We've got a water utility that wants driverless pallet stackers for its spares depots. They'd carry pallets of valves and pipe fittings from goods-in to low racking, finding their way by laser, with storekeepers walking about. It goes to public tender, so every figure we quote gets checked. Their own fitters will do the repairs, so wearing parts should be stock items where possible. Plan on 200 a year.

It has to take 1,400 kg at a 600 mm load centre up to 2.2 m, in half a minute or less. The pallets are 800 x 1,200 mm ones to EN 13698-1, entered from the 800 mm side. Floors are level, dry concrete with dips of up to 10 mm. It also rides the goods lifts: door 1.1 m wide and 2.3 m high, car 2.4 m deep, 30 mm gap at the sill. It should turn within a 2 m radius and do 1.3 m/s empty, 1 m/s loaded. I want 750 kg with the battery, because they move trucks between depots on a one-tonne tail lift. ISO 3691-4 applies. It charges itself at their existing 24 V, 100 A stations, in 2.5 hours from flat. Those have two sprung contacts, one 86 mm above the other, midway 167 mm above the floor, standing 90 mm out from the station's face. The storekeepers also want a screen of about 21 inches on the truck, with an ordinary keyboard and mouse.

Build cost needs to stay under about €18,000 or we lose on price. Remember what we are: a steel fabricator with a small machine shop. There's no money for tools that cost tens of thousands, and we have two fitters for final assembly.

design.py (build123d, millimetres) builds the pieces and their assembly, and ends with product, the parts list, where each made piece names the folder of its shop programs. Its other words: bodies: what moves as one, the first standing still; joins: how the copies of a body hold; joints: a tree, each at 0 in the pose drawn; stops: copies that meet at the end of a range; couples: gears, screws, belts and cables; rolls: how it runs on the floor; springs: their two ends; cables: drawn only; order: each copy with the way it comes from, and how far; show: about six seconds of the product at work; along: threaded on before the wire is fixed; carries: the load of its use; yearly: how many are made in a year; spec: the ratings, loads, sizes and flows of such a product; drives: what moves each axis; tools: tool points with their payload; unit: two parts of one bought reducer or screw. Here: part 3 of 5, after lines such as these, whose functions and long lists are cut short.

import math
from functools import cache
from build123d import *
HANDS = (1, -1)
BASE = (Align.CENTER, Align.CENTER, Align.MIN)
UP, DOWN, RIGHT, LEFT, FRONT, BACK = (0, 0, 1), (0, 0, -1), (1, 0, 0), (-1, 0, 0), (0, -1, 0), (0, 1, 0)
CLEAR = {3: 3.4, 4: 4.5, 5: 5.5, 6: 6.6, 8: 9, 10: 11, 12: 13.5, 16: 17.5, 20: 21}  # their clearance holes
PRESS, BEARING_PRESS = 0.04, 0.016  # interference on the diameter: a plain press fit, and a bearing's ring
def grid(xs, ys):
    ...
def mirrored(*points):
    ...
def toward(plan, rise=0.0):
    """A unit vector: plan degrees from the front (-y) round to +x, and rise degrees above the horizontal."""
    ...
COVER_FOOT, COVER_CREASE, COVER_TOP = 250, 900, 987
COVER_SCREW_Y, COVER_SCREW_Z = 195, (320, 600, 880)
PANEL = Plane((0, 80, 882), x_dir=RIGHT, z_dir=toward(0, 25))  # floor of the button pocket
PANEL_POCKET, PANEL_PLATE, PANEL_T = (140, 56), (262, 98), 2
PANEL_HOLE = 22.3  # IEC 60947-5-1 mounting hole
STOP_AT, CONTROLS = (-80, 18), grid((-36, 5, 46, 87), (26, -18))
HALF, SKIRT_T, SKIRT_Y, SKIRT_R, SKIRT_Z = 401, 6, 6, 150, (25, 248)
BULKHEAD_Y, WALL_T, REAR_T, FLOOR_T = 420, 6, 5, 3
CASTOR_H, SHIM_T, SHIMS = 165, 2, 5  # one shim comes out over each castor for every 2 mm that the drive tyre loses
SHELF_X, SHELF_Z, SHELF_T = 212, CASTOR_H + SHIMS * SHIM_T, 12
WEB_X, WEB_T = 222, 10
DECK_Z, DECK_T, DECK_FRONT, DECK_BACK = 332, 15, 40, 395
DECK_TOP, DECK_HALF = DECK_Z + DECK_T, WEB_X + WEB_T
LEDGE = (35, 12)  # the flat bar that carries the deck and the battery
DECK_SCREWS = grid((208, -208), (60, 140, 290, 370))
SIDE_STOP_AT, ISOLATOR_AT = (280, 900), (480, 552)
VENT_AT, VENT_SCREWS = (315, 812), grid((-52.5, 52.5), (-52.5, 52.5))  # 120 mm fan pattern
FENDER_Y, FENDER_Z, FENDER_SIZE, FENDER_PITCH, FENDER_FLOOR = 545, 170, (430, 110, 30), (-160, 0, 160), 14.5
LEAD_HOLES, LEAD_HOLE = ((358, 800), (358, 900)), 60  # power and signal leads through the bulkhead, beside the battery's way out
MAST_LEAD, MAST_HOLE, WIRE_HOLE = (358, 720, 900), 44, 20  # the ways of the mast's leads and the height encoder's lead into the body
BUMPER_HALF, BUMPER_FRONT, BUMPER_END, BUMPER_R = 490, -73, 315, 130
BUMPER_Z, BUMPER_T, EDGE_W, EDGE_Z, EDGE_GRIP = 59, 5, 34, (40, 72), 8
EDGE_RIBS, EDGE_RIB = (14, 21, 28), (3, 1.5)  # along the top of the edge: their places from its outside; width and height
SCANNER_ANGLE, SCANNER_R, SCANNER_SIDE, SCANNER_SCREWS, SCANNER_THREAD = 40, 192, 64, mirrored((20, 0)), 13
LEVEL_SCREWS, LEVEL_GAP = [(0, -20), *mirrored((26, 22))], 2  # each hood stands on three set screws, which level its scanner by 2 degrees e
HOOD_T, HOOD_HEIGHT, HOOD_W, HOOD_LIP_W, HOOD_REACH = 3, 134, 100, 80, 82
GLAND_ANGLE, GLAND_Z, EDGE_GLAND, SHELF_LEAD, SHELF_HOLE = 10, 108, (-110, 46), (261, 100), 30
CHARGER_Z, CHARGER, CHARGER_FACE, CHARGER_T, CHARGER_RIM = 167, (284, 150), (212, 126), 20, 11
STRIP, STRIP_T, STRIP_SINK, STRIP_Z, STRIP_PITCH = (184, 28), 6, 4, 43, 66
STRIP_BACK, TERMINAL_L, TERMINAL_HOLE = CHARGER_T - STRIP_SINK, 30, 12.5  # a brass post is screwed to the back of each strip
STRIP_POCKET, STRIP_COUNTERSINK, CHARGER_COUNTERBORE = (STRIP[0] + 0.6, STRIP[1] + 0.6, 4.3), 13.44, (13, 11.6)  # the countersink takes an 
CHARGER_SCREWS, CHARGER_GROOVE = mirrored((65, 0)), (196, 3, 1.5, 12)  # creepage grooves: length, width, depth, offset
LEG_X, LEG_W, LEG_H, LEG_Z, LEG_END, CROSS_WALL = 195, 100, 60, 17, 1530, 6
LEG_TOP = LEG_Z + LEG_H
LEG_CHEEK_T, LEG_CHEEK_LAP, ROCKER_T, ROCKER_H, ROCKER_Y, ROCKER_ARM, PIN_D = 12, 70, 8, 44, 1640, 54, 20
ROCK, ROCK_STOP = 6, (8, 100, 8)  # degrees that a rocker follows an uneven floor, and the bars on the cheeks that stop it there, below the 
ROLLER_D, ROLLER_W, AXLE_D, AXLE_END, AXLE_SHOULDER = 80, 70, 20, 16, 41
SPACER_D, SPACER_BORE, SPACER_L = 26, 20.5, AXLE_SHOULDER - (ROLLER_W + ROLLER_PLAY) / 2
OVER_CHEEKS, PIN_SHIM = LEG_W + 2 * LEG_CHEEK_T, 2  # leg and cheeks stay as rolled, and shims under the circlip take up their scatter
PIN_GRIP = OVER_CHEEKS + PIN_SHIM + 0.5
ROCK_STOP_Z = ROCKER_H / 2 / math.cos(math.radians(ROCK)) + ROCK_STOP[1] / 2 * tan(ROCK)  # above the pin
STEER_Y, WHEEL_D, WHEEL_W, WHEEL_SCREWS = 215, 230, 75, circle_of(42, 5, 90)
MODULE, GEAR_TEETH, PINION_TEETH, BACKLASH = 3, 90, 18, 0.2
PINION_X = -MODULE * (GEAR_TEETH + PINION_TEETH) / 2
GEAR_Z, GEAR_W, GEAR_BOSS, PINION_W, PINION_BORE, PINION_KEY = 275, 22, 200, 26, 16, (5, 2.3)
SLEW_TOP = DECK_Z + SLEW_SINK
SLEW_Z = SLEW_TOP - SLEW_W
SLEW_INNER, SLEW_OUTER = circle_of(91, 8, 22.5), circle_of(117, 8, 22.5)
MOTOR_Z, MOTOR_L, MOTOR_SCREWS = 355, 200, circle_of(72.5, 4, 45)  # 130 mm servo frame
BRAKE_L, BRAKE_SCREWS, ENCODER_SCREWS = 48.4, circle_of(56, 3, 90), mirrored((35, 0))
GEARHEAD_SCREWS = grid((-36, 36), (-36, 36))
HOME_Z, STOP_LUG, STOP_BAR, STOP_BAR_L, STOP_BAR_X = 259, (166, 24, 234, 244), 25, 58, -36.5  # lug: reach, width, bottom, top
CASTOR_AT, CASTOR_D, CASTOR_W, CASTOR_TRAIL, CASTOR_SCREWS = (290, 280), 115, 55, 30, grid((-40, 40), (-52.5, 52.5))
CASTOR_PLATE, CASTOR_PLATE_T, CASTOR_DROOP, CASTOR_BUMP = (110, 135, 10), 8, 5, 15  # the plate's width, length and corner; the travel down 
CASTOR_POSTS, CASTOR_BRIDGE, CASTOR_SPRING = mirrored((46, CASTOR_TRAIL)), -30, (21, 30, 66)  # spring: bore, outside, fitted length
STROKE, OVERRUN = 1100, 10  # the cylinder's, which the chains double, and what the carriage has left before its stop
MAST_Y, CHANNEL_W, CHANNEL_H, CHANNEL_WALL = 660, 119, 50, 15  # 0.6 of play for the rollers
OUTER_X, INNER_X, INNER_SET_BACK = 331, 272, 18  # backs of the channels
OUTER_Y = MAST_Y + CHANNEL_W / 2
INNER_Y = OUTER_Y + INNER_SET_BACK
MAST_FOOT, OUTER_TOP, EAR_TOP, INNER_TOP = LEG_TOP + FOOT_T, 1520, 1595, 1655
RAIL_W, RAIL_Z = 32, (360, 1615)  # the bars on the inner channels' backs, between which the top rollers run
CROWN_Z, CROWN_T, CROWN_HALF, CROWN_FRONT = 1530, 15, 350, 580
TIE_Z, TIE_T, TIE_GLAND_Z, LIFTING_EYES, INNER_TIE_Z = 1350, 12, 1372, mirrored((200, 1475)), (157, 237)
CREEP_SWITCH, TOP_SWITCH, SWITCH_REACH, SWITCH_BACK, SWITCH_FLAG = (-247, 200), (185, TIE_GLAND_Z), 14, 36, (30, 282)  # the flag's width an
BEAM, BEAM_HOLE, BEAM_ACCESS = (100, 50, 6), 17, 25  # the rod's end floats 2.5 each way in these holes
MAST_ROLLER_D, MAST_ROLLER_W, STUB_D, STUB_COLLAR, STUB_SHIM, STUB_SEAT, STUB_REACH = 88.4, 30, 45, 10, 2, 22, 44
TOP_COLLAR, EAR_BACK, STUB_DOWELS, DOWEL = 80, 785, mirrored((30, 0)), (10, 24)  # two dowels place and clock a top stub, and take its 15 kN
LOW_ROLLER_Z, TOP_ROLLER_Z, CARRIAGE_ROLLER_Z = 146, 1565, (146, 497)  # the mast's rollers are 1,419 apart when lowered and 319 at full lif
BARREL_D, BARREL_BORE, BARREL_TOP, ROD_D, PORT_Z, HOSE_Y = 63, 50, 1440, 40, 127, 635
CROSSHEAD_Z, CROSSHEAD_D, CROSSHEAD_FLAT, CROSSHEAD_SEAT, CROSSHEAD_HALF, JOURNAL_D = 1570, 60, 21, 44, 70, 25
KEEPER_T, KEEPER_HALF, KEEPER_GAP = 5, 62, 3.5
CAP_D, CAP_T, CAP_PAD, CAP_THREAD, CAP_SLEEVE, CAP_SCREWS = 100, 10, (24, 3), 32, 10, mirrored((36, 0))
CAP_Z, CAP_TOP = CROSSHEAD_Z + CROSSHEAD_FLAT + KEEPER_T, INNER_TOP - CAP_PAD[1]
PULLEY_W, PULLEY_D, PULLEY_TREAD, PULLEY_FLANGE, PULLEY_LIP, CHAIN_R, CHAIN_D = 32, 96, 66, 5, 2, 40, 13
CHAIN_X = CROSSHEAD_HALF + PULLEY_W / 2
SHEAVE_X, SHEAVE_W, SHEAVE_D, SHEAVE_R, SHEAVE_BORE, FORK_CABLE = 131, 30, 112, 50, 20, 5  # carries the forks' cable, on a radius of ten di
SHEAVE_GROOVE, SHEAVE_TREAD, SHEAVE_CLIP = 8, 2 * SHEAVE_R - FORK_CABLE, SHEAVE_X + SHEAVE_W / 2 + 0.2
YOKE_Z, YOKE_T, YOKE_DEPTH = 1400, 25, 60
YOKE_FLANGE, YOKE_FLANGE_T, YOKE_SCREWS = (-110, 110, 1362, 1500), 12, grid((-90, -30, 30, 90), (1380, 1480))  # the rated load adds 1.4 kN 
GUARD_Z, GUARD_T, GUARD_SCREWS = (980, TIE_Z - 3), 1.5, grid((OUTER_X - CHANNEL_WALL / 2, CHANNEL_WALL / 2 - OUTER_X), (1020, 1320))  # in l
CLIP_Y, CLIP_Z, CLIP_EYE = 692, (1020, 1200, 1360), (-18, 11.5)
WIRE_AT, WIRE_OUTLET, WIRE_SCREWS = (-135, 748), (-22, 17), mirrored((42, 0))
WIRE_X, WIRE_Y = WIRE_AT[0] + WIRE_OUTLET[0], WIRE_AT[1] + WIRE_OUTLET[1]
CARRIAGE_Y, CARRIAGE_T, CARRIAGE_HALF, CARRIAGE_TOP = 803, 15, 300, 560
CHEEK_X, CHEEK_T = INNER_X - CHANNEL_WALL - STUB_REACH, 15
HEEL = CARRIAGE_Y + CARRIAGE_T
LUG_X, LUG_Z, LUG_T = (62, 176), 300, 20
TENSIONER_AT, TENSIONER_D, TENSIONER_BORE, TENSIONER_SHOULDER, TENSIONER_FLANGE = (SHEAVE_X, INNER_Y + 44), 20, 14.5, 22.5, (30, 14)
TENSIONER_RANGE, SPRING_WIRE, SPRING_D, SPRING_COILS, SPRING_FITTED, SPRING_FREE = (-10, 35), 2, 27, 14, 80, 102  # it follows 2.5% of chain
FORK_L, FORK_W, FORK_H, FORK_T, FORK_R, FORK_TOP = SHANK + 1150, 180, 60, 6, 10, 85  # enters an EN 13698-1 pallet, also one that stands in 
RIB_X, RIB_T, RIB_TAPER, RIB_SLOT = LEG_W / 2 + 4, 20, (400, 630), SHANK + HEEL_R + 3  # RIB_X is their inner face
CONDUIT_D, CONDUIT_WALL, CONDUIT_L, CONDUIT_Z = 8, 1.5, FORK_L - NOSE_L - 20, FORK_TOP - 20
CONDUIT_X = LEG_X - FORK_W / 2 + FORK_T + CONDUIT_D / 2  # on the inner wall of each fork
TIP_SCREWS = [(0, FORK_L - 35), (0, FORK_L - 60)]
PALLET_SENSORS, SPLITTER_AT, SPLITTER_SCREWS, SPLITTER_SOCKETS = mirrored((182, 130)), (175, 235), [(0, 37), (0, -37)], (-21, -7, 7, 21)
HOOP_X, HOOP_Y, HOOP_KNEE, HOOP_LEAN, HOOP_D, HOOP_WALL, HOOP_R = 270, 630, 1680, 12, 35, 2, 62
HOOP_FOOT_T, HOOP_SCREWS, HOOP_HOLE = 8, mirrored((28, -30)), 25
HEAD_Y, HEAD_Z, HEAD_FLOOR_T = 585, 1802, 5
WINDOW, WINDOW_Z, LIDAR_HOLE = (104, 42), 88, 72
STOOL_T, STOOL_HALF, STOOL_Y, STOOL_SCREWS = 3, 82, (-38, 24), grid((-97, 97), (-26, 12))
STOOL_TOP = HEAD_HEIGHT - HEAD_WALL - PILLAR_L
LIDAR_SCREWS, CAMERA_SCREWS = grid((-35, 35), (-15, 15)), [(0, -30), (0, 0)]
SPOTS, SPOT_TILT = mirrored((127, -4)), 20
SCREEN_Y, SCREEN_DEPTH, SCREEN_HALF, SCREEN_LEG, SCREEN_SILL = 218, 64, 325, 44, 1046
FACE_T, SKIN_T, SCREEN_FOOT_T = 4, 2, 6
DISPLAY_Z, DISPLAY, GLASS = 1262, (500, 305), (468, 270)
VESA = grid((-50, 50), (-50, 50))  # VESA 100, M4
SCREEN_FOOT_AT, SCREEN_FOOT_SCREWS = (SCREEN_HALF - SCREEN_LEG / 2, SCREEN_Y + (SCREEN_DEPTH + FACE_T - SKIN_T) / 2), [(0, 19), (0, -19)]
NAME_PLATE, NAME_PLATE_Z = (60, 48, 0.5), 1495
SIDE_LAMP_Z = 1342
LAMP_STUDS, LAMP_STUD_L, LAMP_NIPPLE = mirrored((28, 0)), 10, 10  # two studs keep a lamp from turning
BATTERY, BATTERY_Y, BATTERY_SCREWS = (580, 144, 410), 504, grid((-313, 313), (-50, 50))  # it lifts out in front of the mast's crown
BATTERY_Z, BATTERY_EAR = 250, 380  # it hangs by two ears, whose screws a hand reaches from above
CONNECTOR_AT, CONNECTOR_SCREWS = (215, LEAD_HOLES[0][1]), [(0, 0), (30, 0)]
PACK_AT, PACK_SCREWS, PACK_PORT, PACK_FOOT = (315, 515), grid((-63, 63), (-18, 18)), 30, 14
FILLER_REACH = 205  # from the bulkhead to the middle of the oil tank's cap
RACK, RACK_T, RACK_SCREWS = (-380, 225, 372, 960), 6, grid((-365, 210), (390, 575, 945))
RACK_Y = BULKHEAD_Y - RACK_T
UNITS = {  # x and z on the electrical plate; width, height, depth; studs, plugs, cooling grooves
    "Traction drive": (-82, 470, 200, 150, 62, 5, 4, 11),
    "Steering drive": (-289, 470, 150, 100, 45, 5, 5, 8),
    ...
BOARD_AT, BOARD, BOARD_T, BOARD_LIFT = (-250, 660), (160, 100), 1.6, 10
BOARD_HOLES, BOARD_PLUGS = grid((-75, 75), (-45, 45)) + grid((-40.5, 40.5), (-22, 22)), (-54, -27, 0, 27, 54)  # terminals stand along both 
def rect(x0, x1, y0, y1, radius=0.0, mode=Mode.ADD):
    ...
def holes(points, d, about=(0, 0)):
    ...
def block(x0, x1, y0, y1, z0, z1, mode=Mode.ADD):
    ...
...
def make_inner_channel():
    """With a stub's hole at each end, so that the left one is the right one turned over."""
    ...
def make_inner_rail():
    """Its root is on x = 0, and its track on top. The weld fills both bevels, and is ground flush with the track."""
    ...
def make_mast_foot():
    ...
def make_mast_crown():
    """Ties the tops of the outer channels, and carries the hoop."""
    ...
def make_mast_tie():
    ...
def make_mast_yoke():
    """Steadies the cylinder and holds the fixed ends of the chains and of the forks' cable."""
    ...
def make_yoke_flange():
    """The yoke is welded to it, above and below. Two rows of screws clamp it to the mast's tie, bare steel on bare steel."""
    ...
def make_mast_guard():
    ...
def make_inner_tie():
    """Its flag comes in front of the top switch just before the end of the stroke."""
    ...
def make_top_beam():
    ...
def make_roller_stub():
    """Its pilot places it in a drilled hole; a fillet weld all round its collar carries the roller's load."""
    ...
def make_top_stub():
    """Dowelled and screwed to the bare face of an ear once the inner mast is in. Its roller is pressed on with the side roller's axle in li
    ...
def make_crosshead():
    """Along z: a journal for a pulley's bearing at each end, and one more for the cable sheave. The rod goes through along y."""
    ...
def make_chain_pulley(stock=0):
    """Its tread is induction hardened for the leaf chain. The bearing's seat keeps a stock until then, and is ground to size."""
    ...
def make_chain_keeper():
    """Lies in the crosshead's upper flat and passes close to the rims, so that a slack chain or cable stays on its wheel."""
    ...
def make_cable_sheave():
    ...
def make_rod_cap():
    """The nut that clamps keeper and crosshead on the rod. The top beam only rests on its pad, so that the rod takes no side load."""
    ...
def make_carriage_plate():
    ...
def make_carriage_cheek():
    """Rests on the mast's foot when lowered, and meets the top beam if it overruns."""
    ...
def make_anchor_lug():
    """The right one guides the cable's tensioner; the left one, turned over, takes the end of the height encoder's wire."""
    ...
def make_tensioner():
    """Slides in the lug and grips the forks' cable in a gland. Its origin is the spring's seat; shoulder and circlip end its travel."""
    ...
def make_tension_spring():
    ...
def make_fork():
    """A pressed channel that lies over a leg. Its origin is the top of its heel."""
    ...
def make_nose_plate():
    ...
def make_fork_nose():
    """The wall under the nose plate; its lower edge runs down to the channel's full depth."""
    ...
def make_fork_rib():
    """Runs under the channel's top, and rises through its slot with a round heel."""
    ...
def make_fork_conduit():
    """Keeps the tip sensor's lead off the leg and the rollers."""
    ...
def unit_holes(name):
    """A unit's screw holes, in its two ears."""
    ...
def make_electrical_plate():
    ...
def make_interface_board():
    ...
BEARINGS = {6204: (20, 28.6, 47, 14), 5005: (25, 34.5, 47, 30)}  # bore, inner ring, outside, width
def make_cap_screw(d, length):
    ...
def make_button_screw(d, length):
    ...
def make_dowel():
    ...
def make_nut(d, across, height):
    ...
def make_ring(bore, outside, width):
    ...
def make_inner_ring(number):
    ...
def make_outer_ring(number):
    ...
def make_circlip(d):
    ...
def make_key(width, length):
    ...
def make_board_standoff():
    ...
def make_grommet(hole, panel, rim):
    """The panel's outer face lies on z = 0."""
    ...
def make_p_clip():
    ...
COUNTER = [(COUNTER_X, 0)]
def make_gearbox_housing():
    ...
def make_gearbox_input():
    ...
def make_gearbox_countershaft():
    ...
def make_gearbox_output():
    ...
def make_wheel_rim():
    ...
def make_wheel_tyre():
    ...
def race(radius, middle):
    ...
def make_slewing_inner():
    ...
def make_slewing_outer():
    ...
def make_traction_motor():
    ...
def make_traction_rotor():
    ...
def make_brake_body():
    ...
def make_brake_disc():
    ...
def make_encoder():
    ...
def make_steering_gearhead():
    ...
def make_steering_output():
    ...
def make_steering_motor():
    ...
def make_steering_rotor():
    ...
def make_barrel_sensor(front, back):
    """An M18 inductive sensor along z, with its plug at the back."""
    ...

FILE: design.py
# Castors and rollers

CASTOR_AXLE, CASTOR_EYE = Plane.YZ.shift_origin((0, CASTOR_TRAIL, CASTOR_D / 2 - CASTOR_H)), 14
CASTOR_SIDE = CASTOR_POSTS[0][0] + CASTOR_SPRING[1] / 2


def make_castor_plate():
    with BuildPart() as plate:
        with BuildSketch():
            RectangleRounded(*CASTOR_PLATE)
            holes(CASTOR_SCREWS, CLEAR[10])
        extrude(amount=-CASTOR_PLATE_T)
        turned([(0, -CASTOR_PLATE_T), (42, -CASTOR_PLATE_T), (42, -14), (15, -14), (15, -30), (22, -30), (22, -33), (0, -33)])
    return plate.part


def make_castor_fork():
    """The swivelling bridge with its two guide posts, whose heads and shoulders end the axle's travel."""
    shoulder, head = CASTOR_BRIDGE - CASTOR_SPRING[2] + CASTOR_BUMP, CASTOR_AXLE.origin.Z - CASTOR_EYE - CASTOR_DROOP
    with BuildPart() as fork:
        rods(84, CASTOR_BRIDGE + 0.1, -14.1)
        block(-CASTOR_SIDE, CASTOR_SIDE, CASTOR_TRAIL - CASTOR_EYE, CASTOR_TRAIL + CASTOR_EYE, CASTOR_BRIDGE, -20)
        rods(20, shoulder, CASTOR_BRIDGE, CASTOR_POSTS)
        rods(16, head, CASTOR_BRIDGE, CASTOR_POSTS)
        rods(24, head - 8, head, CASTOR_POSTS)
        bores(30.1, -30, -14)
        bores(46, -36, CASTOR_BRIDGE + 0.1)
    return fork.part


def make_castor_axle():
    top, bottom = CASTOR_BRIDGE - CASTOR_SPRING[2], CASTOR_AXLE.origin.Z - CASTOR_EYE
    with BuildPart() as axle:
        rods(20, -32, 32, plane=CASTOR_AXLE)
        for hand in HANDS:
            block(hand * 29, hand * CASTOR_SIDE, CASTOR_TRAIL - CASTOR_EYE, CASTOR_TRAIL + CASTOR_EYE, bottom, top)
        bores(16.1, bottom, top, CASTOR_POSTS)
    return axle.part


def make_castor_wheel():
    with BuildPart() as wheel:
        rods(CASTOR_D, -CASTOR_W / 2, CASTOR_W / 2)
        fillet(wheel.edges().filter_by(GeomType.CIRCLE), 5)
        rods(47, -28.9, 28.9)
        bores(20.1, -29, 29)
    return wheel.part


def make_load_roller():
    half, seat = ROLLER_W / 2, (BEARINGS[6204][2] - BEARING_PRESS) / 2
    side = [(20.5, half - 14), (seat, half - 14), (seat, half), (ROLLER_D / 2 - 3, half), (ROLLER_D / 2, half - 3)]
    with BuildPart() as roller:
        turned([*[(r, -z) for r, z in side], *side[::-1]])
    return roller.part


def make_mast_roller_inner():
    """The hub, closed by the cap that carries the side roller, which guides on the web."""
    reach, floor = STUB_REACH - STUB_COLLAR - STUB_SHIM - 0.15, STUB_SEAT + 0.5
    with BuildPart() as hub:
        turned([(STUB_D / 2, 0), (29.95, 0), *race(29.95, MAST_ROLLER_W / 2), (29.95, MAST_ROLLER_W - 1), (0, MAST_ROLLER_W - 1), (0, 13), (11.5, 13), (11.5, floor), (STUB_D / 2, floor)])
        rods(16, -8, 8, [(0, reach - 8)], Plane.YZ)
    return hub.part


def make_mast_roller_outer():
    r, width = MAST_ROLLER_D / 2, MAST_ROLLER_W
    with BuildPart() as ring:
        turned([(r - 1, 0.5), (r, 1.5), (r, width - 2), (r - 2, width), (30.05, width), *race(30.05, width / 2)[::-1], (30.05, 0.5)])
    return ring.part


# Hydraulics and chains

PISTON_Z, PISTON_L, BARREL_SCREWS = PORT_Z + 20, 40, mirrored((45, 0))
ANCHOR_TOP = 80
PUMP_AXIS, PUMP_SCREWS, TANK_SCREWS = Plane((0, 0, 71), x_dir=RIGHT, z_dir=BACK), grid((-46, 46), (-53, 53)), mirrored((70, 0))


def make_cylinder_barrel():
    with BuildPart() as barrel:
        block(-54, 54, -32, 32, MAST_FOOT, MAST_FOOT + 12)
        rods(30, MAST_FOOT - 10, MAST_FOOT)
        rods(BARREL_D, MAST_FOOT, BARREL_TOP)
        rods(28, 0, 34, [(0, PORT_Z)], Plane.XZ)
        bores(BARREL_BORE + 0.1, PISTON_Z, PISTON_Z + PISTON_L + STROKE)
        bores(ROD_D + 0.1, PISTON_Z, BARREL_TOP)
        bores(16.66, 18, 34, [(0, PORT_Z)], Plane.XZ)  # G 3/8
        bores(8, -4, 18, [(0, PORT_Z)], Plane.XZ)
        bores(7, PORT_Z, PISTON_Z)
        bores(CLEAR[10], MAST_FOOT, MAST_FOOT + 12, BARREL_SCREWS)
    return barrel.part


def make_cylinder_rod():
    shoulder = CROSSHEAD_Z - CROSSHEAD_FLAT
    with BuildPart() as rod:
        rods(BARREL_BORE, PISTON_Z, PISTON_Z + PISTON_L)
        rods(ROD_D, PISTON_Z, shoulder)
        rods(20, shoulder, CAP_Z + 26)
    return rod.part


def make_burst_valve():
    """Screws into the cylinder's port along -z; the hose's elbow sits on its end."""
    elbow = INNER_Y - 34 - HOSE_Y
    with BuildPart() as valve:
        rods(16.66, -12, 0)
        hexagon(22, 0, elbow - 11)
        block(-11, 11, -11, 11, elbow - 11, elbow + 11)
        rods(18, 11, 24, [(0, elbow)], Plane.YZ)
        bores(8, -12, elbow + 4)
        bores(7, 0, 24, [(0, elbow)], Plane.YZ)
    return valve.part


def make_chain_anchor():
    """The stud runs through its plate from z = 0 downward; the chain is pinned in the head."""
    with BuildPart() as anchor:
        rods(16, -50, 22)
        rods(26, 22, ANCHOR_TOP - 22)
        block(-7, 7, -14, 14, 34, ANCHOR_TOP, Mode.SUBTRACT)
        rods(6, -12, 12, [(0, 48)], Plane.YZ)
    return anchor.part


def make_pack_block():
    """The valve block: check and relief valves, proportional lowering valve and flow regulator. It hangs on z = 0, with its y upward."""
    with BuildPart() as valves:
        block(-72, 72, -38, 38, 0, PACK_FOOT)
        block(-52, 52, -40, 40, 12, 130)
        block(-77, 77, -40, -32, 55, 87)
        rods(36, 130, 180, [(-22, 0)])  # lowering valve's coil
        rods(22, 130, 152, [(26, 14)])  # relief valve
        rods(8, 130, 146, [(26, -20)])  # hand lowering valve
        rods(22, 146, 156, [(26, -20)])
        rods(24, -26, 0, [(PACK_PORT, 0)])
        bores(8, -26, 60, [(PACK_PORT, 0)])
        bores(CLEAR[6], 0, PACK_FOOT, PACK_SCREWS)
        bores(6, 26, 40, PUMP_SCREWS, PUMP_AXIS)
        bores(CLEAR[6], -40, -32, TANK_SCREWS, PUMP_AXIS)
    return valves.part


def make_pack_motor():
    with BuildPart() as motor:
        block(-53, 53, 40, 50, 11, 131)
        rods(122, 40, 225, plane=PUMP_AXIS)
        rods(126, 190, 232, plane=PUMP_AXIS)
        block(-24, 24, 120, 185, 126, 178)  # terminal box
        rods(8, 178, 194, mirrored((12, 165)))
        bores(CLEAR[6], 40, 50, PUMP_SCREWS, PUMP_AXIS)
    return motor.part


def make_pack_tank():
    with BuildPart() as tank:
        block(-62, 62, -312, -40, 10, 165)
        fillet(tank.edges(), 14)
        block(-77, 77, -56, -40, 55, 87)  # collar
        rods(24, 160, FILLER_REACH, [(0, -68)])  # an elbow brings the filler out from under the valves
        rods(30, -84, -22, [(FILLER_REACH, 0)], Plane.ZX)  # filler and breather
        block(-56, 56, -306, -58, 16, 159, Mode.SUBTRACT)
        bores(6, -54, -40, TANK_SCREWS, PUMP_AXIS)
    return tank.part


def make_wire_encoder():
    with BuildPart() as encoder:
        block(-50, 50, -26, 26, 0, 4)
        block(-32, 32, -30, 30, 0, 74)
        rods(12, 74, 88, [WIRE_OUTLET])
        bores(CLEAR[6], 0, 4, WIRE_SCREWS)
    return encoder.part


def make_wire_end():
    with BuildPart() as end:  # the wire is swaged into it
        rods(5, -8, 0)
        hexagon(8, 0, 6)
        rods(5, 6, 18)
    return end.part


# Supply and controls

BATTERY_POLES, BATTERY_SOCKET = [(-10, -20), (-10, 25)], (-60, 0)


def make_battery():
    length, width, height = BATTERY
    with BuildPart() as battery:
        Box(length, width, height, align=BASE)
        fillet(battery.edges().filter_by(Axis.Z), 6)
        block(-length / 2 - 36, length / 2 + 36, -65, 65, BATTERY_EAR, BATTERY_EAR + 4)
        block(-length / 2 - 3, length / 2 + 3, -width / 2 - 2, width / 2 + 2, height - 22, height)
        rods(24, height, height + 16, BATTERY_POLES)
        rods(16, height, height + 16, [BATTERY_SOCKET])  # the management board's CAN and relay lead
        for x in (-200, 200):  # handles
            block(x - 8, x + 8, -55, 55, height, height + 32)
            block(x - 8, x + 8, -45, 45, height, height + 22, Mode.SUBTRACT)
        bores(CLEAR[6], BATTERY_EAR, BATTERY_EAR + 4, BATTERY_SCREWS)
    return battery.part


def make_battery_socket():
    with BuildPart() as socket:
        block(-55, 55, -35, 35, 0, 35)
        block(-55, -20, -31, 31, 4, 31, Mode.SUBTRACT)
        rods(6.2, -20, 20, [(-35, 28.5)], Plane.XZ, Mode.SUBTRACT)
        bores(CLEAR[5], 0, 35, CONNECTOR_SCREWS)
    return socket.part


def make_battery_plug():
    with BuildPart() as plug:
        block(-55, -20, -30.9, 30.9, 4.1, 30.9)
        rods(6, -19, 19, [(-35, 28.5)], Plane.XZ)  # its detent
        block(-135, -55, -35, 35, 1, 35)
        block(-110, -95, -35, 35, 35, 62)  # handle
        block(-110, -95, -28, 28, 35, 54, Mode.SUBTRACT)
    return plug.part


def make_unit(name):
    """A cased unit with two ears, power studs along its lower front, and plugs along its top."""
    width, height, depth, studs, plugs, fins = UNITS[name][2:]
    with BuildPart() as unit:
        Box(width, height, depth, align=BASE)
        fillet(unit.edges().filter_by(Axis.Z), 4)
        block(-width / 2 - 13, width / 2 + 13, 3 - height / 2, height / 2 - 3, 0, 3)
        if studs:
            rods(8, depth, depth + 12, [((k + 0.5) * width / studs - width / 2, 12 - height / 2) for k in range(studs)])
        for k in range(plugs):
            x = (k + 0.5) * width / plugs - width / 2
            block(x - 9, x + 9, height / 2, height / 2 + 8, depth / 2 - 7, depth / 2 + 7)
        for k in range(fins):
            x = (k + 1) * width / (fins + 1) - width / 2
            block(x - 3, x + 3, 26 - height / 2, height / 2, depth - 9, depth, Mode.SUBTRACT)
        bores(CLEAR[4], 0, 3, unit_holes(name))
    return unit.part


def make_fan():
    with BuildPart() as fan:
        with BuildSketch():
            RectangleRounded(120, 120, 6)
            holes([(0, 0)], 114)
            holes(VENT_SCREWS, 4.4)
            Circle(22)
            with PolarLocations(39, 7):
                Rectangle(39, 3)
        extrude(amount=25)
    return fan.part


def make_speaker():
    with BuildPart() as speaker:
        with BuildSketch():
            RectangleRounded(120, 120, 6)
            holes(VENT_SCREWS, 4.4)
        extrude(amount=10)
        turned([(0, 10), (52, 10), (46, 42), (0, 42)])
        turned([(0, 0), (48, 0), (14, 20), (0, 20)], Mode.SUBTRACT)
    return speaker.part


def make_tip_sensor():
    with BuildPart() as sensor:
        block(-10, 10, FORK_L - 68, FORK_L - 16, -24, 0)
        rods(12, 16 - FORK_L, 12 - FORK_L, [(0, -14)], Plane.XZ)
        bores(CLEAR[4], -24, 0, TIP_SCREWS)
    return sensor.part


def make_splitter():
    with BuildPart() as splitter:
        block(-15, 15, -45, 45, 0, 16)
        rods(12, 16, 24, grid([0], SPLITTER_SOCKETS))
        bores(CLEAR[4], 0, 16, SPLITTER_SCREWS)
    return splitter.part


# Sensors, lamps and controls that show


def make_scanner_base():
    half = SCANNER_SIDE / 2
    with BuildPart() as base:
        with BuildSketch() as outline:
            Rectangle(SCANNER_SIDE, SCANNER_SIDE)
            round_at(outline, mirrored((half, -half)), 22)
        extrude(amount=66)
        chamfer(base.edges().group_by(Axis.Z)[-1], 3)
        rods(14, -half - 6, half + 6, [(16, 36)], Plane.YZ)  # M12 sockets
        bores(5, 0, SCANNER_THREAD, SCANNER_SCREWS)
    return base.part


def make_scanner_window():
    with BuildPart() as window:
        turned([(0, 66), (24, 66), (29, 108), (29, 116), (26, 119), (0, 119)])
    return window.part


def make_scanner_lamp():
    with BuildPart() as lamp:
        rods(15, SCANNER_SIDE / 2, SCANNER_SIDE / 2 + 2, [(0, 50)], Plane.XZ)
    return lamp.part

def make_bumper_edge():
    with BuildPart() as edge:
        extrude(Plane.XY.offset(EDGE_Z[0]) * bumper_outline(0), EDGE_Z[1] - EDGE_Z[0])
        fillet(edge.edges().filter_by(lambda e: e.bounding_box().size.Z < 1 and e.center().Y < BUMPER_END - 1), 12)
        extrude(Plane.XY.offset(EDGE_Z[0]) * bumper_outline(EDGE_W), EDGE_Z[1] - EDGE_Z[0], mode=Mode.SUBTRACT)
        extrude(Plane.XY.offset(BUMPER_Z) * bumper_outline(EDGE_W - EDGE_GRIP), BUMPER_T, mode=Mode.SUBTRACT)
        for inset in EDGE_RIBS:
            extrude(Plane.XY.offset(EDGE_Z[1]) * (bumper_outline(inset) - bumper_outline(inset + EDGE_RIB[0])), EDGE_RIB[1], dir=UP)
    return edge.part


def make_fender():
    length, height, depth = FENDER_SIZE
    with BuildPart() as fender:
        Box(length, height, depth, align=BASE)
        fillet(fender.edges().group_by(Axis.Z)[-1], 8)
        bores(CLEAR[6], 0, depth, grid(FENDER_PITCH, [0]))
        bores(20, FENDER_FLOOR, depth, grid(FENDER_PITCH, [0]))
    return fender.part


def make_lidar_base():
    with BuildPart() as base:
        with BuildSketch():
            RectangleRounded(106, 84, 14)
        extrude(amount=54)
        bores(5, 0, 10, LIDAR_SCREWS)
    return base.part


def make_lidar_window():
    with BuildPart() as window:
        turned([(0, 54), (30, 54), (34, 110), (0, 110)])
        fillet(window.edges().group_by(Axis.Z)[-1], 3)
    return window.part


def make_camera():
    with BuildPart() as camera:
        with BuildSketch():
            SlotOverall(WINDOW[0] + 2, WINDOW[1] + 2, rotation=90)
        extrude(amount=24)
        bores(14, 22.5, 24, [(0, 28), (0, 0), (0, -28)])
        bores(4, 0, 8, CAMERA_SCREWS)
    return camera.part


SPOT_FACE = Plane((0, 0, -48), x_dir=RIGHT, z_dir=toward(0, -SPOT_TILT))


def make_spot_lamp():
    with BuildPart() as lamp:
        rods(12, 0, 16)
        block(-21, 21, -12, 14, -36, 0)
        rods(62, -24, 16, plane=SPOT_FACE)
    return lamp.part


def make_spot_lens():
    with BuildPart() as lens:
        rods(58, 16, 26, plane=SPOT_FACE)
        fillet(lens.faces().sort_by(Axis.Y)[0].edges(), 8)
    return lens.part


def make_display():
    back = SCREEN_DEPTH - SKIN_T
    with BuildPart() as display:
        Box(*DISPLAY, 34, align=(Align.CENTER, Align.CENTER, Align.MAX))
        block(-110, 110, -80, 80, -back, -34)
        bores(4, -back, 10 - back, VESA)
    return display.part


def make_side_lamp():
    with BuildPart() as lamp:
        with BuildSketch():
            RectangleRounded(84, 42, 6)
        with BuildSketch(Plane.XY.offset(36)):
            RectangleRounded(68, 32, 6)
        loft(ruled=True)
        fillet(lamp.edges().group_by(Axis.Z)[-1], 4)
        rods(LAMP_NIPPLE, -6, 0)
        rods(5, -LAMP_STUD_L, 0, LAMP_STUDS)
    return lamp.part


def switch_body(collar):
    """Its collar stands on z = 0; thread and contacts pass through a 22.3 mm hole."""
    turned([(0, -40), (10, -40), (10, -15), (11, -15), (11, 0), (14.5, 0), (14.5, collar - 1.5), (13, collar), (0, collar)])


def make_stop_body():
    with BuildPart() as body:
        switch_body(11)
    return body.part


def make_stop_head(d):
    with BuildPart() as head:
        rods(d, 21, 37)
        fillet(head.edges().group_by(Axis.Z)[-1], d / 5)
        rods(18, 11, 21)
    return head.part


def make_push_button():
    with BuildPart() as button:
        switch_body(9)
        turned([(10, 6), (11, 6), (11, 9), (10, 9)], Mode.SUBTRACT)
    return button.part


def make_selector():
    with BuildPart() as selector:
        switch_body(9)
        block(-3.5, 3.5, -12, 12, 9, 23)
    return selector.part


def make_key_switch():
    with BuildPart() as switch:
        switch_body(11)
        block(-1.2, 1.2, -4, 4, 11, 19)
        rods(22, -1.5, 1.5, [(0, 28)], Plane.YZ)
    return switch.part


def make_isolator():
    with BuildPart() as switch:
        switch_body(12)
        rods(10, 12, 26)
        block(-4, 4, -18, 18, 24, 38)
    return switch.part


def make_legend_plate():
    with BuildPart() as plate:
        with BuildSketch():
            rect(-18, 18, -25, 16, 3)
            holes([(0, 0)], PANEL_HOLE)
        extrude(amount=0.5)
    return plate.part


def make_name_plate():
    width, height, thick = NAME_PLATE
    with BuildPart() as plate:
        with BuildSketch():
            RectangleRounded(width, height, 2)
        extrude(amount=thick)
    return plate.part


def make_keyboard():
    with BuildPart() as keyboard:
        with BuildSketch():
            RectangleRounded(444, 122, 6)
        extrude(amount=14)
        with BuildSketch(Plane.XY.offset(14)):
            for x, columns in ((-72, 15), (107, 3), (178, 4)):
                with Locations((x, 0)), GridLocations(19, 19, columns, 6):
                    Rectangle(15.5, 15.5)
        extrude(amount=5)
    return keyboard.part


def make_mouse():
    with BuildPart() as mouse:
        with BuildSketch():
            SlotOverall(104, 58, rotation=90)
        extrude(amount=30)
        fillet(mouse.edges().group_by(Axis.Z)[-1], 24)
    return mouse.part


# Where the copies stand


def at(x=0, y=0, z=0, way=UP, x_dir=None):
    """A place whose z points that way."""
    return Plane((x, y, z), x_dir=x_dir or (BACK if way in (RIGHT, LEFT) else RIGHT), z_dir=way).location


def on(place, points=((0, 0),), z=0):
    """Places at points of a place's xy plane, z above it."""
    return [place * Pos(x, y, z) for x, y in points]


def each(places, points=((0, 0),), z=0):
    return [p for place in places for p in on(place, points, z)]


def under(places, points=((0, 0),), z=0):
    """The same, turned over."""
    return [p * Rot(180, 0, 0) for p in each(places, points, z)]


def across(x, y, z):
    """A right and a left place, each looking outward."""
    return [at(x, y, z, RIGHT), at(-x, y, z, LEFT)]


PLACES = {}  # the places of each piece's copies, in the order of their numbers


def copies(name, piece, places=(Location(),)):
    PLACES[name] = list(places)
    return [place * piece for place in places]


steer, axle = at(0, STEER_Y), at(0, STEER_Y, WHEEL_D / 2, RIGHT)
motor = at(0, STEER_Y, MOTOR_Z)
brake = motor * Pos(0, 0, MOTOR_L)
gearhead = at(PINION_X, STEER_Y, DECK_TOP)
pinion = at(PINION_X, STEER_Y, GEAR_Z - 2) * Rot(0, 0, 180 / PINION_TEETH)
castors = [at(x, y, CASTOR_H) for x, y in mirrored(CASTOR_AT)]
shims = [castor * Pos(0, 0, k * SHIM_T) * Rot(0, 0, turn) for k in range(SHIMS) for castor, turn in zip(castors, (0, 180))]
steering_stops = [at(STOP_BAR_X, y, SKIRT_Z[1] - STOP_BAR / 2, way) for y, way in ((SKIRT_Y + SKIRT_T, BACK), (BULKHEAD_Y, FRONT))]
rockers = [at(hand * LEG_X, ROCKER_Y, ROLLER_D / 2) for hand in HANDS]
rollers = [rocker * at(0, way * ROCKER_ARM, 0, RIGHT) for rocker in rockers for way in HANDS]
roller_bearings = each(rollers, z=ROLLER_W / 2 - 14) + each(rollers, z=-ROLLER_W / 2)
pins = [at(hand * (LEG_X + LEG_W / 2 + LEG_CHEEK_T), ROCKER_Y, ROLLER_D / 2, (-hand, 0, 0)) for hand in HANDS]
stubs = across(INNER_X, OUTER_Y, LOW_ROLLER_Z) + [p for z in CARRIAGE_ROLLER_Z for p in across(CHEEK_X, INNER_Y, z)]
top_stubs = [at(hand * (OUTER_X - CHANNEL_WALL), INNER_Y, TOP_ROLLER_Z, (-hand, 0, 0)) for hand in HANDS]
rails = [at(hand * INNER_X, INNER_Y + way * (CHANNEL_W - CHANNEL_WALL) / 2, sum(RAIL_Z) / 2, (0, -way, 0), (hand, 0, 0)) for way in HANDS for hand in HANDS]
mast_rollers = each(stubs + top_stubs, z=STUB_COLLAR + STUB_SHIM)
switches = on(at(0, MAST_Y, 0, FRONT), [CREEP_SWITCH, TOP_SWITCH])
ram, crosshead = at(0, INNER_Y), at(0, INNER_Y, CROSSHEAD_Z, RIGHT, FRONT) * Rot(0, 0, 180)
pulleys = across(CHAIN_X, INNER_Y, CROSSHEAD_Z)
pulley_bearings = each(pulleys, z=PULLEY_LIP - PULLEY_W / 2)
sleeves = on(ram, CAP_SCREWS, CAP_TOP)
tensioner = at(*TENSIONER_AT, LUG_Z - LUG_T / 2 - SPRING_FITTED)
fixed_anchors = on(at(z=YOKE_Z + YOKE_T), mirrored((CHAIN_X, INNER_Y - CHAIN_R)))
lifting_anchors = on(at(z=LUG_Z + LUG_T / 2), mirrored((CHAIN_X, INNER_Y + CHAIN_R)))
forks = [at(hand * LEG_X, HEEL, FORK_TOP) for hand in HANDS]
carriage_face = at(0, CARRIAGE_Y, 0, FRONT)
splitter = on(carriage_face, [SPLITTER_AT])
rack, pack = at(0, RACK_Y, 0, FRONT), at(PACK_AT[0], BULKHEAD_Y, PACK_AT[1], FRONT)
unit = {name: on(rack, [size[:2]]) for name, size in UNITS.items()}
board = on(rack, [BOARD_AT], BOARD_LIFT)
battery, connector = at(0, BATTERY_Y, BATTERY_Z), on(at(0, MAST_Y - REAR_T, 0, FRONT), [CONNECTOR_AT])
vents, side_stops, fenders = across(HALF, *VENT_AT), across(HALF, *SIDE_STOP_AT), across(HALF, FENDER_Y, FENDER_Z)
isolator = [at(HALF, *ISOLATOR_AT, RIGHT)]
hoods = [scanner_plane(hand).offset(LEVEL_GAP).location for hand in HANDS]
scanners = each(hoods, z=HOOD_T)
charger = at(0, SKIRT_Y, CHARGER_Z, FRONT)
strips = on(charger, [(0, STRIP_Z), (0, -STRIP_Z)], STRIP_BACK)
block_washers = on(charger, CHARGER_SCREWS, CHARGER_T - CHARGER_COUNTERBORE[1])
terminals = under(strips)
brackets = [plane.location for plane in bracket_planes()]
hoop_feet = on(at(z=CROWN_Z + CROWN_T), mirrored((HOOP_X, HOOP_Y)))
head = at(0, HEAD_Y, HEAD_Z)
lidar = on(head, z=STOOL_TOP)
camera = [head * at(0, STOOL_Y[0] - 2 - 2 * STOOL_T, WINDOW_Z, FRONT)]
spots = on(head, SPOTS, -HEAD_FLOOR_T)
clips = [at(OUTER_X, CLIP_Y, z, RIGHT) for z in CLIP_Z]
screen_feet = on(at(z=COVER_TOP), mirrored(SCREEN_FOOT_AT))
display = [at(0, SCREEN_Y, DISPLAY_Z, FRONT)]
side_lamps = [p * Rot(0, 0, 90) for p in across(SCREEN_HALF, SCREEN_FOOT_AT[1], SIDE_LAMP_Z)]
cover_screws = [cover_screw_plane(hand, z).location for hand in HANDS for z in COVER_SCREW_Z]
panel = PANEL.location * Pos(0, 0, PANEL_T)
controls = on(panel, CONTROLS, 0.5)

if __name__ == "__main__":
    assembly = Compound(children=[
        *copies("Skirt", make_skirt()),  # Skirt
        *copies("Bulkhead", make_bulkhead(), [at(0, BULKHEAD_Y)]),  # Bulkhead
        *copies("Castor shelf", make_castor_shelf(), [at(z=SHELF_Z + SHELF_T / 2) * Rot(0, turn, 0) for turn in (0, 180)]),  # Castor shelf
        *copies("Deck web", make_deck_web(), [at(hand * (WEB_X + WEB_T / 2)) for hand in HANDS]),  # Deck web
        *copies("Deck ledge", make_deck_ledge(), [at(z=DECK_Z - LEDGE[1] / 2) * Rot(0, turn, 0) for turn in (0, 180)]),  # Deck ledge
        *copies("Drive deck", make_drive_deck(), [at(z=DECK_Z)]),  # Drive deck
        *copies("Deck screw", make_cap_screw(10, 30), on(at(z=DECK_TOP), DECK_SCREWS)),  # Deck screw
        *copies("Steering stop", make_steering_stop(), steering_stops),  # Steering stop
        *copies("Bumper bracket", make_bumper_bracket(), brackets),  # Bumper bracket
        *copies("Battery floor", make_battery_floor(), [at(z=LEG_TOP)]),  # Battery floor
        *copies("Battery ledge", make_battery_ledge(), [at(x, 0, BATTERY_Z + BATTERY_EAR) for x, y in BATTERY_SCREWS if y > 0]),  # Battery ledge
        *copies("Rear wall", make_rear_wall(), [at(0, MAST_Y)]),  # Rear wall
        *copies("Right panel", make_right_panel()),  # Right panel
        *copies("Left panel", make_left_panel()),  # Left panel
        *copies("Leg", make_leg(), [at(hand * LEG_X, BULKHEAD_Y, LEG_Z + LEG_H / 2) for hand in HANDS]),  # Leg
        *copies("Cross tube", make_cross_tube(), [at(LEG_X - LEG_W / 2, OUTER_Y, LEG_Z + LEG_H / 2, UP, BACK)]),  # Cross tube
        *copies("Mast knee", make_mast_knee(), [at(hand * (OUTER_X + LEG_X + LEG_W / 2) / 2, OUTER_Y, LEG_Z + LEG_H / 2) for hand in HANDS]),  # Mast knee
        *copies("Leg cheek", make_leg_cheek(), each(rockers, mirrored((LEG_W / 2 + LEG_CHEEK_T / 2, 0)))),  # Leg cheek
        *copies("Rocker stop", make_rocker_stop(), each(rockers, mirrored(((LEG_W - ROCK_STOP[0]) / 2, 0)), ROCK_STOP_Z)),  # Rocker stop
        *copies("Mast foot", make_mast_foot(), [at(z=LEG_TOP)]),  # Mast foot
        *copies("Right channel", make_right_channel(), [at(OUTER_X, OUTER_Y, MAST_FOOT, UP, BACK)]),  # Right channel
        *copies("Left channel", make_left_channel(), [at(-OUTER_X, OUTER_Y, MAST_FOOT, UP, FRONT)]),  # Left channel
        *copies("Mast ear", make_mast_ear(), [at(hand * (OUTER_X - CHANNEL_WALL / 2)) for hand in HANDS]),  # Mast ear
        *copies("Mast tie", make_mast_tie(), [at(0, MAST_Y)]),  # Mast tie
        *copies("Mast crown", make_mast_crown(), [at(z=CROWN_Z)]),  # Mast crown
        *copies("Castor plate", make_castor_plate(), castors),  # Castor plate
        *copies("Castor fork", make_castor_fork(), castors),  # Castor fork
        *copies("Castor axle", make_castor_axle(), castors),  # Castor axle
        *copies("Castor spring", make_ring(*CASTOR_SPRING), under(castors, CASTOR_POSTS, CASTOR_BRIDGE)),  # Castor spring
        *copies("Castor wheel", make_castor_wheel(), [p * CASTOR_AXLE.location for p in castors]),  # Castor wheel
        *copies("Castor shim", make_castor_shim(), shims),  # Castor shim
        *copies("Castor screw", make_cap_screw(10, 30), under(castors, CASTOR_SCREWS, -CASTOR_PLATE_T)),  # Castor screw
        *copies("Rocker plate", make_rocker_plate(), each(rockers, mirrored((AXLE_SHOULDER + ROCKER_T / 2, 0)))),  # Rocker plate
        *copies("Roller axle", make_roller_axle(), rollers),  # Roller axle
        *copies("Load roller", make_load_roller(), rollers),  # Load roller
        *copies("Roller bearing inner", make_inner_ring(6204), roller_bearings),  # Roller bearing inner
        *copies("Roller bearing outer", make_outer_ring(6204), roller_bearings),  # Roller bearing outer
        *copies("Roller spacer", make_roller_spacer(), each(rollers, z=ROLLER_W / 2) + each(rollers, z=-ROLLER_W / 2 - SPACER_L)),  # Roller spacer
        *copies("Rocker pin", make_rocker_pin(), pins),  # Rocker pin
        *copies("Pin shim", make_ring(PIN_D + 0.2, 28, PIN_SHIM), each(pins, z=OVER_CHEEKS)),  # Pin shim
        *copies("Pin circlip", make_circlip(PIN_D), each(pins, z=PIN_GRIP + 0.05)),  # Pin circlip
        *copies("Gearbox housing", make_gearbox_housing(), [steer]),  # Gearbox housing
        *copies("Gearbox input", make_gearbox_input(), [steer]),  # Gearbox input
        *copies("Gearbox countershaft", make_gearbox_countershaft(), on(steer, COUNTER)),  # Gearbox countershaft
        *copies("Gearbox output", make_gearbox_output(), [axle]),  # Gearbox output
        *copies("Wheel rim", make_wheel_rim(), [axle]),  # Wheel rim
        *copies("Wheel tyre", make_wheel_tyre(), [axle]),  # Wheel tyre
        *copies("Wheel screw", make_cap_screw(10, 20), under([axle], WHEEL_SCREWS, -10)),  # Wheel screw
        *copies("Ring gear", make_ring_gear(), on(steer, z=GEAR_Z)),  # Ring gear
        *copies("Slewing ring inner", make_slewing_inner(), on(steer, z=SLEW_Z)),  # Slewing ring inner
        *copies("Slewing ring outer", make_slewing_outer(), on(steer, z=SLEW_Z)),  # Slewing ring outer
        *copies("Ring gear screw", make_cap_screw(8, 65), on(steer, SLEW_INNER, SLEW_TOP - 9)),  # Ring gear screw
        *copies("Slewing ring screw", make_cap_screw(8, 35), on(steer, SLEW_OUTER, DECK_TOP)),  # Slewing ring screw
        *copies("Traction motor", make_traction_motor(), [motor]),  # Traction motor
        *copies("Traction rotor", make_traction_rotor(), [motor]),  # Traction rotor
        *copies("Motor key", make_key(6, 25), [motor * at(7.5, 0, -22, RIGHT, UP)]),  # Motor key
        *copies("Motor screw", make_cap_screw(8, 25), on(motor, MOTOR_SCREWS, 12)),  # Motor screw
        *copies("Brake key", make_key(6, 14), [brake * at(6.5, 0, 11, RIGHT, UP)]),  # Brake key
        *copies("Brake body", make_brake_body(), [brake]),  # Brake body
        *copies("Brake disc", make_brake_disc(), [brake]),  # Brake disc
        *copies("Brake screw", make_cap_screw(6, 60), on(brake, BRAKE_SCREWS, BRAKE_L)),  # Brake screw
        *copies("Traction encoder", make_encoder(), on(brake, z=BRAKE_L)),  # Traction encoder
        *copies("Encoder screw", make_cap_screw(4, 10), on(brake, ENCODER_SCREWS, BRAKE_L + 3)),  # Encoder screw
        *copies("Steering gearhead", make_steering_gearhead(), [gearhead]),  # Steering gearhead
        *copies("Steering motor", make_steering_motor(), [gearhead]),  # Steering motor
        *copies("Steering rotor", make_steering_rotor(), [gearhead]),  # Steering rotor
        *copies("Steering output", make_steering_output(), on(pinion, z=DECK_TOP - GEAR_Z + 2)),  # Steering output
        *copies("Pinion key", make_key(5, 20), [pinion * at(5, 0, PINION_W / 2, RIGHT, UP)]),  # Pinion key
        *copies("Pinion", make_pinion(), [pinion]),  # Pinion
        *copies("Pinion washer", make_pinion_washer(), under([pinion])),  # Pinion washer
        *copies("Pinion screw", make_cap_screw(5, 16), under([pinion], z=-3)),  # Pinion screw
        *copies("Gearhead screw", make_cap_screw(6, 20), on(gearhead, GEARHEAD_SCREWS, 10)),  # Gearhead screw
        *copies("Home sensor", make_barrel_sensor(82, 12), [at(WEB_X + WEB_T, STEER_Y, HOME_Z, RIGHT)]),  # Home sensor
        *copies("Home sensor nut", make_nut(18, 24, 4), [at(WEB_X + WEB_T, STEER_Y, HOME_Z, RIGHT), at(WEB_X, STEER_Y, HOME_Z, LEFT)]),  # Home sensor nut
        *copies("Inner channel", make_inner_channel(), [at(INNER_X, INNER_Y, MAST_FOOT, UP, BACK), at(-INNER_X, INNER_Y, INNER_TOP, DOWN, BACK)]),  # Inner channel
        *copies("Inner rail", make_inner_rail(), rails),  # Inner rail
        *copies("Inner tie", make_inner_tie(), [at(0, MAST_Y + INNER_SET_BACK)]),  # Inner tie
        *copies("Top beam", make_top_beam(), [at(INNER_X, INNER_Y, INNER_TOP + BEAM[1] / 2, UP, BACK)]),  # Top beam
        *copies("Roller stub", make_roller_stub(), stubs),  # Roller stub
        *copies("Top stub", make_top_stub(), top_stubs),  # Top stub
        *copies("Top stub screw", make_cap_screw(20, 35), under(top_stubs, z=-CHANNEL_WALL)),  # Top stub screw
        *copies("Stub dowel", make_dowel(), under(top_stubs, STUB_DOWELS, -CHANNEL_WALL)),  # Stub dowel
        *copies("Roller shim", make_ring(STUB_D + 0.2, 55, STUB_SHIM), each(mast_rollers, z=-STUB_SHIM)),  # Roller shim
        *copies("Mast roller inner", make_mast_roller_inner(), mast_rollers),  # Mast roller inner
        *copies("Mast roller outer", make_mast_roller_outer(), mast_rollers),  # Mast roller outer
        *copies("Mast switch", make_barrel_sensor(SWITCH_REACH, SWITCH_BACK), switches),  # Mast switch
        *copies("Mast switch nut", make_nut(18, 24, 4), under(switches) + on(switches[0], z=REAR_T) + on(switches[1], z=TIE_T)),  # Mast switch nut
        *copies("Cylinder barrel", make_cylinder_barrel(), [ram]),  # Cylinder barrel
        *copies("Cylinder rod", make_cylinder_rod(), [ram]),  # Cylinder rod
        *copies("Barrel screw", make_cap_screw(10, 25), on(ram, BARREL_SCREWS, MAST_FOOT + 12)),  # Barrel screw
        *copies("Burst valve", make_burst_valve(), [at(0, INNER_Y - 34, PORT_Z, FRONT)]),  # Burst valve
        *copies("Mast yoke", make_mast_yoke(), [at(z=YOKE_Z)]),  # Mast yoke
        *copies("Yoke flange", make_yoke_flange(), [at(0, MAST_Y)]),  # Yoke flange
        *copies("Yoke screw", make_cap_screw(12, 25), on(at(0, MAST_Y - TIE_T, 0, FRONT), YOKE_SCREWS)),  # Yoke screw
        *copies("Crosshead", make_crosshead(), [crosshead]),  # Crosshead
        *copies("Chain keeper", make_chain_keeper(), on(ram, z=CAP_Z - KEEPER_T)),  # Chain keeper
        *copies("Rod cap", make_rod_cap(), on(ram, z=CAP_Z)),  # Rod cap
        *copies("Cap sleeve", make_ring(8.4, 12, CAP_SLEEVE), sleeves),  # Cap sleeve
        *copies("Cap washer", make_ring(8.4, 24, 2), each(sleeves, z=CAP_SLEEVE)),  # Cap washer
        *copies("Cap screw", make_cap_screw(8, 25), each(sleeves, z=CAP_SLEEVE + 2)),  # Cap screw
        *copies("Chain pulley", make_chain_pulley(), pulleys),  # Chain pulley
        *copies("Pulley bearing inner", make_inner_ring(5005), pulley_bearings),  # Pulley bearing inner
        *copies("Pulley bearing outer", make_outer_ring(5005), pulley_bearings),  # Pulley bearing outer
        *copies("Pulley circlip", make_circlip(JOURNAL_D), each(pulleys, z=PULLEY_W / 2 + 0.05)),  # Pulley circlip
        *copies("Cable sheave", make_cable_sheave(), on(crosshead, z=SHEAVE_X)),  # Cable sheave
        *copies("Sheave circlip", make_circlip(SHEAVE_BORE), on(crosshead, z=SHEAVE_CLIP + 0.05)),  # Sheave circlip
        *copies("Chain anchor", make_chain_anchor(), fixed_anchors + lifting_anchors),  # Chain anchor
        *copies("Anchor lock nut", make_nut(16, 24, 8), fixed_anchors + lifting_anchors),  # Anchor lock nut
        *copies("Anchor nut", make_nut(16, 24, 14.8), under(fixed_anchors, z=-YOKE_T) + under(lifting_anchors, z=-LUG_T)),  # Anchor nut
        *copies("Height encoder", make_wire_encoder(), [at(*WIRE_AT, MAST_FOOT)]),  # Height encoder
        *copies("Height encoder screw", make_cap_screw(6, 16), on(at(*WIRE_AT, MAST_FOOT + 4), WIRE_SCREWS)),  # Height encoder screw
        *copies("Mast guard", make_mast_guard(), [at(0, MAST_Y)]),  # Mast guard
        *copies("Mast guard screw", make_button_screw(6, 10), on(at(0, MAST_Y - GUARD_T, 0, FRONT), GUARD_SCREWS)),  # Mast guard screw
        *copies("Cable clip", make_p_clip(), clips),  # Cable clip
        *copies("Clip screw", make_cap_screw(6, 12), each(clips, z=1.6)),  # Clip screw
        *copies("Carriage plate", make_carriage_plate(), [at(0, CARRIAGE_Y)]),  # Carriage plate
        *copies("Carriage cheek", make_carriage_cheek(), [at(hand * (CHEEK_X - CHEEK_T / 2)) for hand in HANDS]),  # Carriage cheek
        *copies("Anchor lug", make_anchor_lug(), [at(z=LUG_Z) * Rot(0, turn, 0) for turn in (0, 180)]),  # Anchor lug
        *copies("Wire end", make_wire_end(), [at(WIRE_X, WIRE_Y, LUG_Z - LUG_T / 2, DOWN)]),  # Wire end
        *copies("Tensioner", make_tensioner(), [tensioner]),  # Tensioner
        *copies("Tension spring", make_tension_spring(), [tensioner]),  # Tension spring
        *copies("Tensioner circlip", make_circlip(TENSIONER_D), on(tensioner, z=SPRING_FITTED + LUG_T - TENSIONER_RANGE[0] + 0.05)),  # Tensioner circlip
        *copies("Fork", make_fork(), forks),  # Fork

        *copies("Fork rib", make_fork_rib(), each(forks, mirrored((RIB_X + RIB_T / 2, 0)))),  # Fork rib
        *copies("Fork conduit", make_fork_conduit(), [at(hand * CONDUIT_X, HEEL, CONDUIT_Z, BACK) for hand in HANDS]),  # Fork conduit
        *copies("Nose plate", make_nose_plate(), forks),  # Nose plate
        *copies("Fork nose", make_fork_nose(), each(forks, z=-FORK_T)),  # Fork nose
        *copies("Tip sensor", make_tip_sensor(), each(forks, z=-FORK_T)),  # Tip sensor
        *copies("Tip sensor screw", make_cap_screw(4, 30), under(forks, TIP_SCREWS, -FORK_T - 24)),  # Tip sensor screw
        *copies("Pallet sensor", make_barrel_sensor(CARRIAGE_T, 25), on(carriage_face, PALLET_SENSORS)),  # Pallet sensor
        *copies("Pallet sensor nut", make_nut(18, 24, 4), on(carriage_face, PALLET_SENSORS)),  # Pallet sensor nut
        *copies("Splitter", make_splitter(), splitter),  # Splitter
        *copies("Splitter screw", make_cap_screw(4, 30), each(splitter, SPLITTER_SCREWS, 16)),  # Splitter screw
        *copies("Valve block", make_pack_block(), [pack]),  # Valve block
        *copies("Pump motor", make_pack_motor(), [pack]),  # Pump motor
        *copies("Oil tank", make_pack_tank(), [pack]),  # Oil tank
        *copies("Pump screw", make_cap_screw(6, 20), on(pack * PUMP_AXIS.location, PUMP_SCREWS, 50) + on(pack * PUMP_AXIS.location, TANK_SCREWS, -32)),  # Pump screw
        *copies("Pack screw", make_cap_screw(6, 20), on(pack, PACK_SCREWS, PACK_FOOT)),  # Pack screw
        *copies("Battery", make_battery(), [battery]),  # Battery
        *copies("Battery screw", make_cap_screw(6, 16), on(battery, BATTERY_SCREWS, BATTERY_EAR + 4)),  # Battery screw
        *copies("Battery socket", make_battery_socket(), connector),  # Battery socket
        *copies("Battery plug", make_battery_plug(), connector),  # Battery plug
        *copies("Socket screw", make_cap_screw(5, 40), each(connector, CONNECTOR_SCREWS, 35)),  # Socket screw
        *copies("Electrical plate", make_electrical_plate(), [at(0, BULKHEAD_Y)]),  # Electrical plate
        *copies("Plate screw", make_cap_screw(6, 12), on(rack, RACK_SCREWS)),  # Plate screw
        *copies("Traction drive", make_unit("Traction drive"), unit["Traction drive"]),  # Traction drive
        *copies("Steering drive", make_unit("Steering drive"), unit["Steering drive"]),  # Steering drive
        *copies("Pump drive", make_unit("Pump drive"), unit["Pump drive"]),  # Pump drive
        *copies("Main contactor", make_unit("Main contactor"), unit["Main contactor"]),  # Main contactor
        *copies("Charge contactor", make_unit("Charge contactor"), unit["Charge contactor"]),  # Charge contactor
        *copies("Precharge", make_unit("Precharge"), unit["Precharge"]),  # Precharge
        *copies("Converter", make_unit("Converter"), unit["Converter"]),  # Converter
        *copies("Main fuse", make_unit("Main fuse"), unit["Main fuse"]),  # Main fuse
        *copies("Charge fuse", make_unit("Charge fuse"), unit["Charge fuse"]),  # Charge fuse
        *copies("Control fuse", make_unit("Control fuse"), unit["Control fuse"]),  # Control fuse
        *copies("Steering fuse", make_unit("Steering fuse"), unit["Steering fuse"]),  # Steering fuse
        *copies("Minus bar", make_unit("Minus bar"), unit["Minus bar"]),  # Minus bar
        *copies("Computer", make_unit("Computer"), unit["Computer"]),  # Computer
        *copies("Safety controller", make_unit("Safety controller"), unit["Safety controller"]),  # Safety controller
        *copies("Radio switch", make_unit("Radio switch"), unit["Radio switch"]),  # Radio switch
        *copies("Unit screw", make_cap_screw(4, 8), [p for name in UNITS for p in each(unit[name], unit_holes(name), 3)]),  # Unit screw
        *copies("Interface board", make_interface_board(), board),  # Interface board
        *copies("Board standoff", make_board_standoff(), each(board, BOARD_HOLES, -BOARD_LIFT)),  # Board standoff
        *copies("Board screw", make_cap_screw(3, 6), each(board, BOARD_HOLES, BOARD_T)),  # Board screw
        *copies("Bulkhead grommet", make_grommet(LEAD_HOLE, WALL_T, 4), on(at(0, BULKHEAD_Y, 0, FRONT), LEAD_HOLES)),  # Bulkhead grommet
        *copies("Shelf grommet", make_grommet(SHELF_HOLE, SHELF_T, 3), on(at(z=SHELF_Z + SHELF_T), mirrored(SHELF_LEAD))),  # Shelf grommet
        *copies("Wall grommet", make_grommet(MAST_HOLE, REAR_T, 4), [at(MAST_LEAD[0], MAST_Y - REAR_T, MAST_LEAD[2], FRONT)]),  # Wall grommet
        *copies("Encoder grommet", make_grommet(WIRE_HOLE, REAR_T, 2.5), [at(WIRE_AT[0], MAST_Y - REAR_T, PORT_Z, FRONT)]),  # Encoder grommet
        *copies("Crown grommet", make_grommet(HOOP_HOLE, CROWN_T + HOOP_FOOT_T, 3), [at(HOOP_X, HOOP_Y, CROWN_Z, DOWN)]),  # Crown grommet
